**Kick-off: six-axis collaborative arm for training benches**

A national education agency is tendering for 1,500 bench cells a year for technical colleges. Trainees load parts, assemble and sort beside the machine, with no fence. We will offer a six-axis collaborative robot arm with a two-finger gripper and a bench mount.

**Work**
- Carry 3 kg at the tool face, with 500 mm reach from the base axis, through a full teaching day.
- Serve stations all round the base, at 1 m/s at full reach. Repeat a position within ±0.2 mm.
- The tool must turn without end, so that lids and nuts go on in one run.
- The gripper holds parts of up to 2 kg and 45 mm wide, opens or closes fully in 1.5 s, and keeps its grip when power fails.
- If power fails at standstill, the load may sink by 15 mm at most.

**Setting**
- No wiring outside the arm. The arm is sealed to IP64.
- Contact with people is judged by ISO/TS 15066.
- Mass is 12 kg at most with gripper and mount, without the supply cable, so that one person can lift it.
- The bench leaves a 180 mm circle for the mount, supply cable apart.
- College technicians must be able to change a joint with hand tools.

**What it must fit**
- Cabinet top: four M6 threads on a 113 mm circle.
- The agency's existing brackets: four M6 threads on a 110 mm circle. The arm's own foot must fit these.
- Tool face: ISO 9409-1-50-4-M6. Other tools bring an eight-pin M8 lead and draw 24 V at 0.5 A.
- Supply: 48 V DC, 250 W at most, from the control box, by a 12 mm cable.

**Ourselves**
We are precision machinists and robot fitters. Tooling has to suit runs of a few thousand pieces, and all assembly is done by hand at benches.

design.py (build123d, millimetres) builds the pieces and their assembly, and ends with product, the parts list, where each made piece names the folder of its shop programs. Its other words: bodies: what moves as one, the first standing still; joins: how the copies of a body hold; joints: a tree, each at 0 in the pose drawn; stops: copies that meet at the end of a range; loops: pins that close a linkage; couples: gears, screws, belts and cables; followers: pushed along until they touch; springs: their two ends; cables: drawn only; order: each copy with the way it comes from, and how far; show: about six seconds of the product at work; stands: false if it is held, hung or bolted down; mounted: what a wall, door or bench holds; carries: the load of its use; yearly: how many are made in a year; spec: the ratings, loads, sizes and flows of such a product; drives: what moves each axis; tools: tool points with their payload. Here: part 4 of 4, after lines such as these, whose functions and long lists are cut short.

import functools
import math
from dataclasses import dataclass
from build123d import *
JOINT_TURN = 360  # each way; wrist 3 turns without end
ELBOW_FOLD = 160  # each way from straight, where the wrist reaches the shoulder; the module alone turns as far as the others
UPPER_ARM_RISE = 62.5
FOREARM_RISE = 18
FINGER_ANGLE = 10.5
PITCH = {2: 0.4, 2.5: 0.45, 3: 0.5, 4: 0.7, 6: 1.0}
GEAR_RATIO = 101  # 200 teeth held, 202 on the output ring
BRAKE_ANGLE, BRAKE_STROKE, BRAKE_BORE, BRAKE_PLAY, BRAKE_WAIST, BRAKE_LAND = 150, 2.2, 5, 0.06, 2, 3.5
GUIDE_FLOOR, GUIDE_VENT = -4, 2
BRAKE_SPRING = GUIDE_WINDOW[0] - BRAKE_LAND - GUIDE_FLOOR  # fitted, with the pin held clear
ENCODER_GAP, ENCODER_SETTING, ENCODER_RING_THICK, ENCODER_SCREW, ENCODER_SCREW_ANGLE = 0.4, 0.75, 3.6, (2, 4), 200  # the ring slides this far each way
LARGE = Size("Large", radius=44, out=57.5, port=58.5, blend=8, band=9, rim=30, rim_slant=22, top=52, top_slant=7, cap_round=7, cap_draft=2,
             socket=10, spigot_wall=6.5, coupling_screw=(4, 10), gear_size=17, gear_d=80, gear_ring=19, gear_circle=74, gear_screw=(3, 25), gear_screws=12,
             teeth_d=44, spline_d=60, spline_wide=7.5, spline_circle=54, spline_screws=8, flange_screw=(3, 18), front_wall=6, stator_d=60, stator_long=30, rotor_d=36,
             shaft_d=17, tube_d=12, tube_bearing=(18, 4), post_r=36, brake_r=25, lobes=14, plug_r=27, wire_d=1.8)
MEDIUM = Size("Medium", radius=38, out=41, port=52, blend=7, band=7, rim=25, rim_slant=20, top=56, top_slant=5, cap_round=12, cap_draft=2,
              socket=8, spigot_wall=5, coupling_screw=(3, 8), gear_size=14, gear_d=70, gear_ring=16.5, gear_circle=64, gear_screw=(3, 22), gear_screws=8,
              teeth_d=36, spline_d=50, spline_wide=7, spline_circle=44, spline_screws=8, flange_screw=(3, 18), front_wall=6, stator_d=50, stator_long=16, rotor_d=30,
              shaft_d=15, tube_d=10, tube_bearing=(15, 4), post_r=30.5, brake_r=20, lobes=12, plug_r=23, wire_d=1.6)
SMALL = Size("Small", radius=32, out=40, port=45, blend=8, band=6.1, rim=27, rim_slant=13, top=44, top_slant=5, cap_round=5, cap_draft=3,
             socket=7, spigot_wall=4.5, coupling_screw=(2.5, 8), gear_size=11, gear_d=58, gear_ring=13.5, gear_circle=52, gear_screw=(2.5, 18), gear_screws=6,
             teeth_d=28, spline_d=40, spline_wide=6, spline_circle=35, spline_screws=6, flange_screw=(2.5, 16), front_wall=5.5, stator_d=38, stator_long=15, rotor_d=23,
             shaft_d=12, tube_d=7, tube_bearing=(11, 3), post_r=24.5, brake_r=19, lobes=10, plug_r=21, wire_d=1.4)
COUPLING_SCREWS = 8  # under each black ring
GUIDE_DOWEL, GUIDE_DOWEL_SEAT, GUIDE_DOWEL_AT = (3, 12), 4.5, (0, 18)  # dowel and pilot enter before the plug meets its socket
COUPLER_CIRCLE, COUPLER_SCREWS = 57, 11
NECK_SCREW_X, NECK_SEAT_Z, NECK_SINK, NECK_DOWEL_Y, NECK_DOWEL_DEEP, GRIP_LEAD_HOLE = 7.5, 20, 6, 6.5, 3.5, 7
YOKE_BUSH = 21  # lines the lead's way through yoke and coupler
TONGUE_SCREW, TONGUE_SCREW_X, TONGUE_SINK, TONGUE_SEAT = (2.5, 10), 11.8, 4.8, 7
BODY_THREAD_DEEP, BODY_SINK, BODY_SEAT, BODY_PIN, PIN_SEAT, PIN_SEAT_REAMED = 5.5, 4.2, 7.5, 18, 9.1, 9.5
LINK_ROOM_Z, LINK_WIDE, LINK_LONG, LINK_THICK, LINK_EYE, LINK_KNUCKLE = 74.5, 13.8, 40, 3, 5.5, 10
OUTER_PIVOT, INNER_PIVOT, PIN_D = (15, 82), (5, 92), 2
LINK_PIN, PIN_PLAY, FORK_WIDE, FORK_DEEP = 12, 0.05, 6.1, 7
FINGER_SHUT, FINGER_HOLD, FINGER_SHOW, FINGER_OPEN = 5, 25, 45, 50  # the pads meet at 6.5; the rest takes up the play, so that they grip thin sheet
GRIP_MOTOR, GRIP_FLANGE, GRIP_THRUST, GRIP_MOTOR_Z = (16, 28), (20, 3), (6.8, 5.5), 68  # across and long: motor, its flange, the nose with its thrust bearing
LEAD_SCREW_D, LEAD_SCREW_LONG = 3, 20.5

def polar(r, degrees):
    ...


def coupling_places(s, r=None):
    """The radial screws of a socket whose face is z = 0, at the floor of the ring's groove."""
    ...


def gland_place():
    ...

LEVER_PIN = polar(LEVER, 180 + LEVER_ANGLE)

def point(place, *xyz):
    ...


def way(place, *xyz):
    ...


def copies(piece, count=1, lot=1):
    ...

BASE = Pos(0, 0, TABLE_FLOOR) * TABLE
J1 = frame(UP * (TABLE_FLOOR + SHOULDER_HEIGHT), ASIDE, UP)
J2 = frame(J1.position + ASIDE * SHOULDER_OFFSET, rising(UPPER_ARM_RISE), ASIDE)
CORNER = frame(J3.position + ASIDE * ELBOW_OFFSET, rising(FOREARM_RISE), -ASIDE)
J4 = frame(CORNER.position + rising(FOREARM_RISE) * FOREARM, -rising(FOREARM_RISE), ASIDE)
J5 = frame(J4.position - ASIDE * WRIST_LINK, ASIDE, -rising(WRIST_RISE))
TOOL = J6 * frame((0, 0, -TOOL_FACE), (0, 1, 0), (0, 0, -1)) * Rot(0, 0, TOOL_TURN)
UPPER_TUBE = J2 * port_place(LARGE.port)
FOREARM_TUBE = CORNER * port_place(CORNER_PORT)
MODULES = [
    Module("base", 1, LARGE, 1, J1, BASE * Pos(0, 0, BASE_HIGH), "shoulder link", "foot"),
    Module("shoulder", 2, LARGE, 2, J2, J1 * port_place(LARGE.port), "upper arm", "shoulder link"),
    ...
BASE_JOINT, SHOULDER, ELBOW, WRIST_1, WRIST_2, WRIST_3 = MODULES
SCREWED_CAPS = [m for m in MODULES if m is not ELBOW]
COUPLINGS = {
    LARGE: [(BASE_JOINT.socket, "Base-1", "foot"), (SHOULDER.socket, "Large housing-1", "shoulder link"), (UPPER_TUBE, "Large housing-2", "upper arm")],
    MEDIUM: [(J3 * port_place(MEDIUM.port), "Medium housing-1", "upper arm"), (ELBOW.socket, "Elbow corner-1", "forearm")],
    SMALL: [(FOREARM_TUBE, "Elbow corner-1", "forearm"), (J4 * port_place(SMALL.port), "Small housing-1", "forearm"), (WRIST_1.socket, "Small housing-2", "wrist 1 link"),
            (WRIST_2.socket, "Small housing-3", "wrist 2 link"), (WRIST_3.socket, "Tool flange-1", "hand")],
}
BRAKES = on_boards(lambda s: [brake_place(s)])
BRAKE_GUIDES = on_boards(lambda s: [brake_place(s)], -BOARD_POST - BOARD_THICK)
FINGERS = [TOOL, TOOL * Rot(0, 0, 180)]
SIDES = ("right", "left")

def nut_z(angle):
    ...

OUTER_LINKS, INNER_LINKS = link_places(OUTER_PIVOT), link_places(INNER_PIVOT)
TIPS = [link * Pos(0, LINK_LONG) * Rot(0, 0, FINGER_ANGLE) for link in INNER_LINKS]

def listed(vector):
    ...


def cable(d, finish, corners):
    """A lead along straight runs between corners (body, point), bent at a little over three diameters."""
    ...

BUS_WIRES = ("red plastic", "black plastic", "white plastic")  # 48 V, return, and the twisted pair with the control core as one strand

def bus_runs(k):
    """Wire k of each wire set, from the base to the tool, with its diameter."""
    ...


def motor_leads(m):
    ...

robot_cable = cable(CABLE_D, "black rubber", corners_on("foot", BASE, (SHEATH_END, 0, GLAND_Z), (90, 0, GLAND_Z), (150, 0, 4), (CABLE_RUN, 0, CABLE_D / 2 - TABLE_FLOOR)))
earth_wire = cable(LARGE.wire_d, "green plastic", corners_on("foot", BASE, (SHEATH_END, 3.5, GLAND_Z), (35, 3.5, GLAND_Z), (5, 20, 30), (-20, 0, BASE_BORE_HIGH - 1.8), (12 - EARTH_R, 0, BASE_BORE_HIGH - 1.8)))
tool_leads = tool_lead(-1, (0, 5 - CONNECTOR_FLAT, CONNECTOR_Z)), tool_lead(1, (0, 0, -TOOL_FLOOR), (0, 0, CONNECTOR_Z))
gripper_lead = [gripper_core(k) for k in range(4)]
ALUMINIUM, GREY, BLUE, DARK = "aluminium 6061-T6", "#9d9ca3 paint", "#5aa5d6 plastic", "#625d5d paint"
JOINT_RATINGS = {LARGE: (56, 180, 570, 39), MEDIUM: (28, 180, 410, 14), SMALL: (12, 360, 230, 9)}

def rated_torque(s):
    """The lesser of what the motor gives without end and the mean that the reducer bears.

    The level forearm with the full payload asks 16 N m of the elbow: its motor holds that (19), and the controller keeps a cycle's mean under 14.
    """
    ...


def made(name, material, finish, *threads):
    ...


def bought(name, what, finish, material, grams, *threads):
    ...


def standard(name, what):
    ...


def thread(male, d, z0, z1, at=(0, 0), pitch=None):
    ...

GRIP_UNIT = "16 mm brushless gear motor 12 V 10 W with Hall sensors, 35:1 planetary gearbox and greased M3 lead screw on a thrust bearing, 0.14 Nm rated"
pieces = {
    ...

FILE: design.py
    **made("Gripper coupler", ALUMINIUM, "aluminium"),
    **made("Cable hook", "stainless steel 304", "stainless steel"),
    **made("Gripper yoke", ALUMINIUM, "aluminium"),
    **bought("Yoke bush", f"flanged nylon cable bush for a {GRIP_LEAD_HOLE} mm hole, {YOKE_BUSH} long", "white plastic", "PA6", 0.1),
    **made("Front shell", ALUMINIUM, DARK),
    **made("Back shell", ALUMINIUM, DARK),
    **made("Outer link", "aluminium 7075-T6", "aluminium"),
    **made("Inner link", "aluminium 7075-T6", "aluminium"),
    **made("Finger guard", "ABS", "#77706f plastic"),
    **made("Link cover", "rubber NBR", "#6b6463 rubber"),
    **made("Fingertip", "aluminium 7075-T6", "aluminium"),
    **made("Finger pad", "rubber NBR", "#55504f rubber"),
    **made("Drive nut", "brass C360", "brass"),
    **standard("Adapter screw", "ISO7380 M6x12"),
    **standard("Adapter dowel", "ISO2338 6x12"),
    **standard("Guide dowel", "ISO2338 {}x{}".format(*GUIDE_DOWEL)),
    **standard("Coupler screw", "ISO4762 M3x12"),
    **standard("Yoke screw", "ISO4762 M3x10"),
    **bought("Yoke dowel", f"pin {PIN_D} x 8, knurled at one end", "steel", "hardened steel", 0.2),
    **standard("Shell screw", "ISO4762 M2x12"),
    **standard("Tongue screw", "ISO4762 M{}x{}".format(*TONGUE_SCREW)),
    **bought("Pivot pin", f"plain ground dowel pin {PIN_D} m6 x {BODY_PIN}, ISO 8734", "steel", "hardened steel", 0.4),
    **bought("Link pin", f"pin {PIN_D} x {LINK_PIN}, knurled at one end", "steel", "hardened steel", 0.3),
    **bought("Gripper motor", GRIP_UNIT, "zinc steel", "steel", 30),
    **bought("Lead screw", GRIP_UNIT, "steel", "steel", 1.5, thread(True, LEAD_SCREW_D, GRIP_THRUST[1], LEAD_SCREW_LONG)),
    **bought("Gripper driver", "potted brushless servo module 12 V 2 A with RS-485, Hall inputs, current limit and keyed socket", "green plastic", "FR4", 1.5),
    **bought("Driver plug", "keyed crimp plug, 4 poles, 1.0 pitch, 1 A", "white plastic", "PA6", 0.1),
}


# ================================================================ bodies, joins and joints
def coupling_copies(s, number):
    """Its screws and its ring."""
    return copies(f"{s.name} coupling screw", COUPLING_SCREWS, number), f"{s.name} flat ring-{number}"


def cap_fixings(m):
    """The posts that the cap stands on, and its screws or studs."""
    if m is ELBOW:
        return copies("Cap catch", 3), copies("Cap stud", 3)
    lot = SCREWED_CAPS.index(m) + 1
    return copies("Cap post", 3, lot), copies("Cap screw", 3, lot)


def head_bush(m):
    """The bush in the head of its wire tube, if it has one."""
    feet = sum(other.size is m.size for other in MODULES)
    return [] if m is WRIST_3 else [f"{m.size.name} tube bush-{feet + m.index}"]


def singles(pick, names):
    return [pick(name)[0] for name in names.split(", ")]


bodies = {
    "foot": [*singles(copies, "Table plate, Base, Cable gland, Earth lug, Earth screw, Base O-ring"), *copies("Base bolt", 4), *copies("Base dowel", 2)],
    "shoulder link": [],
    "upper arm": ["Upper tube-1"],
    "forearm": ["Elbow corner-1", "Forearm tube-1"],
    "wrist 1 link": [],
    "wrist 2 link": ["Slip ring case-1", "Slip ring fuse-1"],
    "hand": [*singles(copies, "Tool flange, Slip ring rotor, Slip ring sleeve, Tool connector, Tool board, Gripper socket, Gripper plug, Gripper adapter, Adapter dowel, Gripper coupler, Guide dowel, Cable hook, Gripper yoke, Yoke bush, Front shell, Back shell, Gripper motor, Gripper driver, Driver plug"),
             "Bus socket-13", "Bus plug-13", *copies("Tool board post", 3), *copies("Tool board screw", 3), *copies("Tool plug", 2), *copies("Adapter screw", 4),
             *copies("Coupler screw", COUPLER_SCREWS), *copies("Yoke screw", 2), *copies("Yoke dowel", 2), *copies("Tongue screw", 2), *copies("Shell screw", 4), *copies("Pivot pin", 4)],
    "lead screw": ["Lead screw-1"],
    "drive nut": ["Drive nut-1"],
}
# Screws and brake nuts go in with thread locker and the tubes' shoulders with flange sealant, which are not listed as joins
joins = [
    *[[dowel, "Table plate-1", "press"] for dowel in copies("Base dowel", 2)],
    *[[catch, stud, "snap"] for catch, stud in zip(*cap_fixings(ELBOW))],
    *[["Slip ring sleeve-1", part, "press"] for part in ("Slip ring rotor-1", "Small wire tube-3")],
    *[[part, "Tool board-1", "solder"] for part in ("Bus socket-13", *copies("Tool plug", 2))],
    *[[plug, socket, "press"] for plug, socket in zip(copies("Bus plug", 13), copies("Bus socket", 13))],
    ["Slip ring case-1", "Small cover plate-3", "glue"],
    ["Guide dowel-1", "Gripper coupler-1", "press"],
    *[[pin, "Back shell-1", "press"] for pin in copies("Pivot pin", 4)],
    ["Gripper socket-1", "Tool flange-1", "glue"],
    ["Gripper plug-1", "Gripper coupler-1", "glue"],
    ["Adapter dowel-1", "Gripper adapter-1", "press"],
    ["Cable hook-1", "Gripper coupler-1", "glue"],
    ["Yoke bush-1", "Gripper yoke-1", "glue"],
    *[[dowel, "Gripper yoke-1", "press"] for dowel in copies("Yoke dowel", 2)],
    ["Gripper driver-1", "Gripper motor-1", "solder"],
    ["Driver plug-1", "Gripper driver-1", "press"],
]
joints, couples, drives, stops, springs, loops, followers = [], [], [], [], [], [], []


def joint(name, kind, on, moves, place, **more):
    """About or along the z of a place."""
    return {"name": name, "type": kind, "on": on, "moves": moves, "at": listed(place.position), "axis": list(way(place, 0, 0, 1)), **more}


def add_axis(m):
    """The axis of a module, with its drive."""
    on, moves = (m.driven, m.case) if m.size is LARGE else (m.case, m.driven)
    peak, speed, *_ = JOINT_RATINGS[m.size]
    middle, swing = (UPPER_ARM_RISE - FOREARM_RISE, ELBOW_FOLD) if m is ELBOW else (0, JOINT_TURN)
    joints.append(joint(m.joint, "hinge", on, moves, m.at, **({} if m is WRIST_3 else {"range": [middle - swing, middle + swing]})))
    drives.append({"joint": m.joint, "by": singles(m.own, "stator, rotor"), "rated": rated_torque(m.size), "peak": peak, "speed": speed, "brake": True})


def add_works(m):
    """The bodies and joins of a module's pieces, its rotor and its brake."""
    s, one, common = m.size, lambda piece: m.own(piece)[0], lambda piece: m.common(piece)[0]
    posts, screws = cap_fixings(m)
    bodies[m.case] += [*singles(m.own, "housing, cap, cap gasket, shaft seal, wave washer, stator, bearing plate, flexspline, cross roller outer ring, slide ring, joint O-ring, drive board, cover plate, tube bearing outer ring"),
                       *m.own("bearing outer ring", 2), *m.own("gear screw", s.gear_screws), *m.common("Board post", 3), *m.common("Cover post", 3), *posts, *screws,
                       *singles(m.common, "Brake solenoid, Brake guide, Brake spring, Motor encoder reader, Output encoder reader, Motor socket, Motor plug"), *m.common("Bus socket", 2), *m.common("Bus plug", 2)]
    bodies[m.driven] += [*singles(m.own, "circular spline, cross roller inner ring, output flange, spigot O-ring, nose seal, wire tube, tube bush, encoder ring, tube bearing inner ring"),
                         *head_bush(m), *m.own("flange screw", s.spline_screws), common("Encoder set screw")]
    bodies[m.rotor] = [*singles(m.own, "motor shaft, rotor, wave generator, retainer, star spring, brake nut, encoder disc"), *m.own("bearing inner ring", 2), *m.own("friction washer", 2)]
    bodies[m.star], bodies[m.brake], bodies[m.plunger] = m.own("brake star"), m.common("Brake pin"), m.common("Brake plunger")
    joins.extend([
        [one("shaft seal"), one("housing"), "press"],
        *[[part, one("output flange"), "press"] for part in singles(m.own, "nose seal, wire tube")],
        [one("tube bearing inner ring"), one("wire tube"), "press"],
        [common("Brake guide"), one("bearing plate"), "press"],
        *[[part, one("motor shaft"), "press"] for part in m.own("bearing inner ring", 2)],
        *[[part, one("motor shaft"), "glue"] for part in singles(m.own, "rotor, wave generator, retainer, encoder disc")],
        [one("stator"), one("housing"), "glue"],
        [one("bearing plate"), one("housing"), "press"],
        *[[part, one("wire tube"), "glue"] for part in (one("tube bush"), *head_bush(m))],
        *[[part, one("drive board"), "solder"] for part in (*singles(m.common, "Brake solenoid, Motor encoder reader, Output encoder reader, Motor socket"), *m.common("Bus socket", 2))],
        [common("Motor plug"), common("Motor socket"), "press"],
    ])
    joints.append(joint(m.rotor, "hinge", m.case, m.rotor, m.at))
    couples.append({"follows": m.rotor, "drive": m.joint, "ratio": -GEAR_RATIO if s is LARGE else GEAR_RATIO, "between": singles(m.own, "wave generator, flexspline" if s is LARGE else "wave generator, circular spline"), "unit": True})
    joints.append(joint(m.star, "hinge", m.rotor, m.star, m.at, holds_by=[m.own("friction washer", 2)[1], one("brake star")]))  # slips in a hard stop
    guide = BRAKE_GUIDES[m.number - 1]
    joints.append(joint(m.plunger, "slide", m.case, m.plunger, BRAKES[m.number - 1], range=[0, BRAKE_STROKE]))
    stops.extend({"joint": m.plunger, "at": end, "between": singles(m.common, "Brake solenoid, Brake plunger")} for end in (0, BRAKE_STROKE))
    joints.append(joint(m.brake, "slide", m.case, m.brake, guide, range=[0, BRAKE_STROKE]))
    followers.append({"joint": m.brake, "between": singles(m.common, "Brake pin, Brake plunger"), "toward": 1})
    springs.append({"copy": common("Brake spring"), "from": [m.case, listed(point(guide, 0, 0, GUIDE_FLOOR))], "to": [m.brake, listed(point(guide, 0, 0, GUIDE_FLOOR + BRAKE_SPRING))]})


def screw_turns(angle):
    return round((nut_z(FINGER_ANGLE) - nut_z(angle)) / PITCH[LEAD_SCREW_D] * 360)


def add_finger(k, side):
    outer, inner, tip = (f"{side} {name}" for name in ("outer link", "inner link", "fingertip"))
    pins = copies("Link pin", 3, k + 1)
    bodies[outer] = [f"Outer link-{k + 1}", f"Finger guard-{k + 1}", f"Link cover-{k + 1}", *pins[:2]]
    bodies[inner] = [f"Inner link-{k + 1}", f"Link cover-{k + 3}", pins[2]]
    bodies[tip] = [f"Fingertip-{k + 1}", f"Finger pad-{k + 1}"]
    joins.extend([*[[part, link, "press" if part in pins else "glue"] for link, *parts in (bodies[outer], bodies[inner]) for part in parts], [*bodies[tip], "glue"]])
    joints.extend([joint(outer, "hinge", "hand", outer, OUTER_LINKS[k]), joint(inner, "hinge", "hand", inner, INNER_LINKS[k]), joint(tip, "hinge", outer, tip, OUTER_LINKS[k] * Pos(0, LINK_LONG))])
    axis = list(way(TIPS[k], 0, 0, 1))
    loops.extend([{"between": [tip, inner], "at": listed(TIPS[k].position), "axis": axis},
                  {"between": ["drive nut", outer], "type": "slot", "at": listed(point(OUTER_LINKS[k], *LEVER_PIN)), "axis": axis, "along": list(way(TOOL, 1, 0, 0))}])


for module in MODULES:
    add_axis(module)
for module in MODULES:
    add_works(module)
for size, sockets in COUPLINGS.items():
    for number, (_, _, body) in enumerate(sockets, 1):
        coupling_screws, flat_ring = coupling_copies(size, number)
        bodies[body] += [*coupling_screws, flat_ring]
joints += [
    joint("grip", "hinge", "hand", "lead screw", TOOL * Pos(0, 0, GRIP_MOTOR_Z), range=[screw_turns(FINGER_OPEN), screw_turns(FINGER_SHUT)]),
    joint("drive nut", "slide", "hand", "drive nut", TOOL * Pos(0, 0, nut_z(FINGER_ANGLE))),
]
couples.append({"follows": "drive nut", "drive": "grip", "ratio": -PITCH[LEAD_SCREW_D] / 360, "between": ["Drive nut-1", "Lead screw-1"]})
# The fingers close on the current limit with 40 N each: 420 N on the nut and 0.13 N m on the screw, which keeps it without current. The gripper is rated 2 kg, half of what then slips.
# The motor gives 5 mN m through 35:1 at 80%; at 21,000 rpm a full stroke takes 1.2 s.
drives.append({"joint": "grip", "by": ["Gripper motor-1", "Lead screw-1"], "rated": 0.14, "peak": 0.25, "speed": 3600})
for number, finger_side in enumerate(SIDES):
    add_finger(number, finger_side)


# ================================================================ order of assembly
def put(what, place=None, travel=0, toward=(0, 0, 1)):
    """Comes in along an axis of a place, from that side."""
    step = {"put": [what] if isinstance(what, str) else what}
    return {**step, "from": list(way(place, *toward)), "travel": travel} if place else step


def group(name, *steps):
    return {"group": name, "steps": list(steps)}


BELOW = (0, 0, -1)


def build_module(m):
    """Both bearings are pressed onto the shaft by their inner rings; a mandrel in its bore then leads the rotor through the stator."""
    s, own, common = m.size, m.own, m.common
    above, below = lambda what, travel=100: put(what, m.at, travel), lambda what, travel=100: put(what, m.at, travel, BELOW)
    front, rear = map(list, zip(own("bearing outer ring", 2), own("bearing inner ring", 2)))
    washers = own("friction washer", 2)
    slip_ring = group("slip ring", put(["Slip ring case-1", "Slip ring rotor-1"]), below("Slip ring sleeve-1")), above("@slip ring"), above("Slip ring fuse-1")
    return group(
        m.joint + " module",
        put(own("housing")), above(own("shaft seal")), above(own("stator")),
        group(m.rotor, put(own("motor shaft")), above(own("rotor")), below(front), above(rear)), above("@" + m.rotor, 120), above(own("wave washer")),
        group(m.joint + " plate", put(own("bearing plate")), above(common("Brake guide"))), above(f"@{m.joint} plate"), above(common("Board post", 3)),
        *[above(part) for part in (own("retainer"), washers[0], own("brake star"), washers[1], own("star spring"), own("brake nut"), own("encoder disc"))],
        below(singles(own, "flexspline, cross roller outer ring, cross roller inner ring, circular spline, wave generator")), below(own("gear screw", s.gear_screws)),
        group(m.joint + " seal", put(own("slide ring")), {"put": own("joint O-ring"), "in_place": "opened"}), below(f"@{m.joint} seal"),
        group(m.joint + " output", put(own("output flange")), above(own("nose seal")), above(own("wire tube")), below(own("tube bush")), {"put": own("spigot O-ring"), "in_place": "opened"}),
        below(f"@{m.joint} output", 130), below(own("flange screw", s.spline_screws)),
        above(common("Brake spring")), above(common("Brake pin")),
        group(m.joint + " board", put(own("drive board")), below(common("Motor encoder reader")), above([*singles(common, "Output encoder reader, Motor socket"), *common("Bus socket", 2)]),
              above(singles(common, "Brake solenoid, Brake plunger"))),
        above(f"@{m.joint} board"), above(common("Cover post", 3)),
        above(own("encoder ring")), put(common("Encoder set screw"), m.at, 50, (*polar(1, ENCODER_SCREW_ANGLE), 0)),
        above(singles(own, "tube bearing outer ring, tube bearing inner ring")), above(common("Motor plug")), above(own("cover plate")), above(cap_fixings(m)[0]),
        *(slip_ring if m is WRIST_3 else [above(head_bush(m))]))


def couple(s, number):
    """Drives a coupling's screws, and stretches its ring over them."""
    screws, ring = coupling_copies(s, number)
    socket = COUPLINGS[s][number - 1][0]
    return [*[put(screw, socket * place, 15) for screw, place in zip(screws, coupling_places(s))], {"put": [ring], "in_place": "opened"}]


def close_cap(m):
    screws = cap_fixings(m)[1]
    snapped = group("elbow cap", put(m.own("cap")), put(screws, m.at, 30, BELOW)), put("@elbow cap", m.at, 45)
    screwed = put(m.own("cap"), m.at, 45), put(screws, m.at, 20)
    return [put(m.common("Bus plug", 2), m.at, 25), put(m.own("cap gasket"), m.at, 45), *(snapped if m is ELBOW else screwed)]


def build_finger(k, side):
    """Into the back shell: each link is held in its place while its pin is pressed in, and so is the fingertip."""
    outer, guard, cover, pin, lever_pin = bodies[f"{side} outer link"]
    (inner, inner_cover, inner_pin), (tip, pad) = bodies[f"{side} inner link"], bodies[f"{side} fingertip"]
    return [group(side + " lever", put(outer), put(guard, OUTER_LINKS[k], 15, (-1, 0, 0)), put(cover, OUTER_LINKS[k], 15, (1, 0, 0)), put(lever_pin, TIPS[k], 20)),
            group(side + " link", put(inner), put(inner_cover, INNER_LINKS[k], 15, (-1, 0, 0))), put(f"@{side} link", TOOL, 30, FRONT), put(f"Pivot pin-{k + 3}", TOOL, 30, FRONT),
            put(f"@{side} lever", FINGERS[k], 25, (1, 0, 0)), put(f"Pivot pin-{k + 1}", TOOL, 30, FRONT),
            put(tip, TIPS[k], 20, (1, 1, 0)), put([pin, inner_pin], TIPS[k], 20), put(pad, TOOL, 25)]


FRONT = (0, -1, 0)
# The wire sets come crimped and tested. At each coupling their leads are drawn through one by one with bare contacts (2.0 across, the narrowest bush 4.5), which then click into the plug and are rung through.
# The gripper's lead comes finished, and goes through coupler and bush with its small plug first.
order = [
    put("Table plate-1"), put(copies("Base dowel", 2), BASE, 20),
    group("base", put("Base-1"), put("Cable gland-1", BASE * gland_place(), 40), *[put(part, BASE, 70, BELOW) for part in ("Earth lug-1", "Earth screw-1", "Base O-ring-1")]),
    put("@base", BASE, 30), put(copies("Base bolt", 4), BASE, 90),
    build_module(BASE_JOINT), put("@base module", J1, 30), *couple(LARGE, 1),
    build_module(SHOULDER), put("@shoulder module", J2, 30), *couple(LARGE, 2), *close_cap(BASE_JOINT),
    put("Upper tube-1", UPPER_TUBE, 30), *couple(LARGE, 3), *close_cap(SHOULDER),
    build_module(ELBOW), put("@elbow module", UPPER_TUBE, 30), *couple(MEDIUM, 1),
    group("forearm", put("Elbow corner-1"), put("Forearm tube-1", FOREARM_TUBE, 30), *couple(SMALL, 1)),
    put("@forearm", CORNER, 30, BELOW), *couple(MEDIUM, 2), *close_cap(ELBOW),
    build_module(WRIST_1), put("@wrist 1 module", FOREARM_TUBE, 30), *couple(SMALL, 2), *close_cap(WRIST_1),
    build_module(WRIST_2), put("@wrist 2 module", J4, 30, BELOW), *couple(SMALL, 3), *close_cap(WRIST_2),
    build_module(WRIST_3), put("@wrist 3 module", J5, 30, BELOW), *couple(SMALL, 4), *close_cap(WRIST_3),
    group("tool flange", put("Tool flange-1"), put("Tool connector-1", TOOL, 20, FRONT), put("Gripper socket-1", TOOL, 20), put(copies("Tool board post", 3), TOOL, 45, BELOW),
          group("tool board", put("Tool board-1"), put([*copies("Tool plug", 2), "Bus socket-13"], TOOL, 10, BELOW)),
          put("@tool board", TOOL, 45, BELOW), put(copies("Tool board screw", 3), TOOL, 45, BELOW), put("Bus plug-13", TOOL, 30, BELOW)),
    put("@tool flange", TOOL, 30), *couple(SMALL, 5),
    group("adapter", put("Gripper adapter-1"), put("Adapter dowel-1", TOOL, 20, BELOW)), put("@adapter", TOOL, 20), put(copies("Adapter screw", 4), TOOL, 25),
    group("gripper",
          group("yoke", put("Gripper yoke-1"), put(copies("Yoke dowel", 2), TOOL, 15, BELOW), put("Gripper coupler-1", TOOL, 15, BELOW), put(copies("Yoke screw", 2), TOOL, 30, BELOW),
                put("Yoke bush-1", TOOL, 50), put(["Guide dowel-1", "Gripper plug-1"], TOOL, 30, BELOW)),
          put("@yoke"), put("Back shell-1", TOOL, 40, (0, 1, 0)), put(copies("Tongue screw", 2), TOOL, 25, (0, 1, 0)),
          group("finger drive", put(["Gripper motor-1", "Lead screw-1"]), put("Gripper driver-1", TOOL, 10, BELOW), put("Drive nut-1", TOOL, 20), put("Driver plug-1", TOOL, 5, BELOW)),
          put("@finger drive", TOOL, 40, FRONT), *[step for k, side in enumerate(SIDES) for step in build_finger(k, side)], put("Front shell-1", TOOL, 40, FRONT),
          put(copies("Shell screw", 4), TOOL, 25, (0, 1, 0))),
    put("@gripper", TOOL, 20), put(copies("Coupler screw", COUPLER_SCREWS), TOOL, 20), put("Cable hook-1", TOOL, 15),
]

product = {
    "name": "Six-axis collaborative robot arm, 3 kg, with two-finger gripper",
    "yearly": 1500,
    "pieces": pieces,
    "bodies": bodies,
    "joins": joins,
    "joints": joints,
    "stops": stops,
    "loops": loops,
    "couples": couples,
    "followers": followers,
    "springs": springs,
    "drives": drives,
    "tools": [{"on": "Tool flange-1", "at": listed(TOOL.position), "payload_kg": 3}],  # the arm's rating
    "carries": [{"on": copies("Finger pad", 2), "newtons": 20}],  # the gripper's rating of 2 kg, 144 beyond the flange: 15 N m at the elbow and 5.6 at wrist 1
    # Motor 48 V: from the control box, where it is fused at 8 A, by the robot cable, then from board to board by the red and black wires and 10 A plugs, through each axis and port.
    # The controller plans each move within 250 W in all: 12 W for the control rail and 238 W (5 A) for this one. Each board has its own bulk capacitors and a suppressor; the control box burns what braking returns.
    # Control 48 V, 0.25 A, and 0.6 A while the brakes are pulled in one after another: from the control box, fused at 1 A, by the third core of the white lead.
    # Held 48 V: on each drive board one diode from the control rail and one from the motor rail feed brake and converter; the control rail can't feed a motor.
    # RS-485: the twisted pair of the white lead, to all boards and on to the gripper. Earth: the green core, on its own screw under the base.
    # 12 V, 0.1 A and 3.3 V, 0.15 A: stepped down from the held rail, for the gate drivers, and for both processors, their transceivers and the encoders.
    # Motors: three leads each to the six-MOSFET bridge of their own board; peak 6.2 A (J1, J2), 4 A (J3), 2.8 A (wrists), on 6.5 A plugs.
    # Brake solenoids and both encoder readers are soldered to the drive board. Two 100 V switches in series put the coil on the held rail: 0.33 A for 50 ms, then chopped to 0.08 A.
    # Tool board: fed from the motor rail through a 1 A fuse and the 2 A slip ring. One grey lead takes 0, 12 or 24 V, 0.6 A and the inputs and outputs to the M8 connector.
    # The other takes 12 V, 0.7 A and RS-485 to the gripper. Its servo module draws no more than that: it chops up to 1.7 A for the motor, which grips at a crawl, and reads its Hall sensors.
    # The stop button belongs to the control box (two channels, stop category 1): the motors brake under power, each pin drops once its rotor is under 30 rpm,
    # and after 0.5 s a timed safety relay cuts the motor rail. The control rail stays up. If mains or bus fail, a joint brakes by itself, and its turning motor feeds the held rail until it is slow.
    # Slow or at standstill, the drive then turns on the three lower MOSFETs of its bridge, which short the motor; the board's capacitors keep them on while the pin rises.
    # Each joint has two processors. The monitor reads both encoders and the three shunts itself, and reports through its own transceiver.
    # On a fault, an over-current or a stop that overruns it takes the 12 V from the gate drivers and opens its own switch in the brake's circuit; so does its watchdog's reset.
    "cables": [robot_cable, earth_wire, *tool_leads, *gripper_lead,
               *[cable(d, finish, run) for k, finish in enumerate(BUS_WIRES) for d, run in bus_runs(k)], *[lead for m in MODULES for lead in motor_leads(m)]],
    "order": order,
    "show": [
        {"move": {"base": 50, "shoulder": 25, "elbow": -8, "wrist 1": 4, "wrist 2": 7, "grip": screw_turns(FINGER_SHOW)}, "seconds": 1.6},
        {"move": {"grip": screw_turns(FINGER_HOLD)}, "seconds": 0.9},
        {"move": {"base": 0, "shoulder": -20, "elbow": -25, "wrist 1": -45, "wrist 2": 60, "wrist 3": 90}, "seconds": 1},
        {"move": {"base": -60, "shoulder": 10, "elbow": -38, "wrist 1": -11, "wrist 2": 7, "wrist 3": 180}, "seconds": 1},
        {"move": {"grip": screw_turns(FINGER_SHOW)}, "seconds": 0.9},
        {"move": {m.joint: 0 for m in MODULES}, "seconds": 1},
    ],
    "stands": False,
    "mounted": ["Table plate-1"],
    # IP64 is the arm's rating; the gripper's shells have no gasket.
    "spec": {"grams": 10850, "volts": 48, "watts": 250, "ip": 64, "mates": [["Tool flange-1", "PCD 50"], ["Base-1", "PCD 110"]],
             "work": [{"drive": "grip", "by": "motor", "out": "drive nut", "travel": 6, "newtons": 420, "rated": 140}]},
}
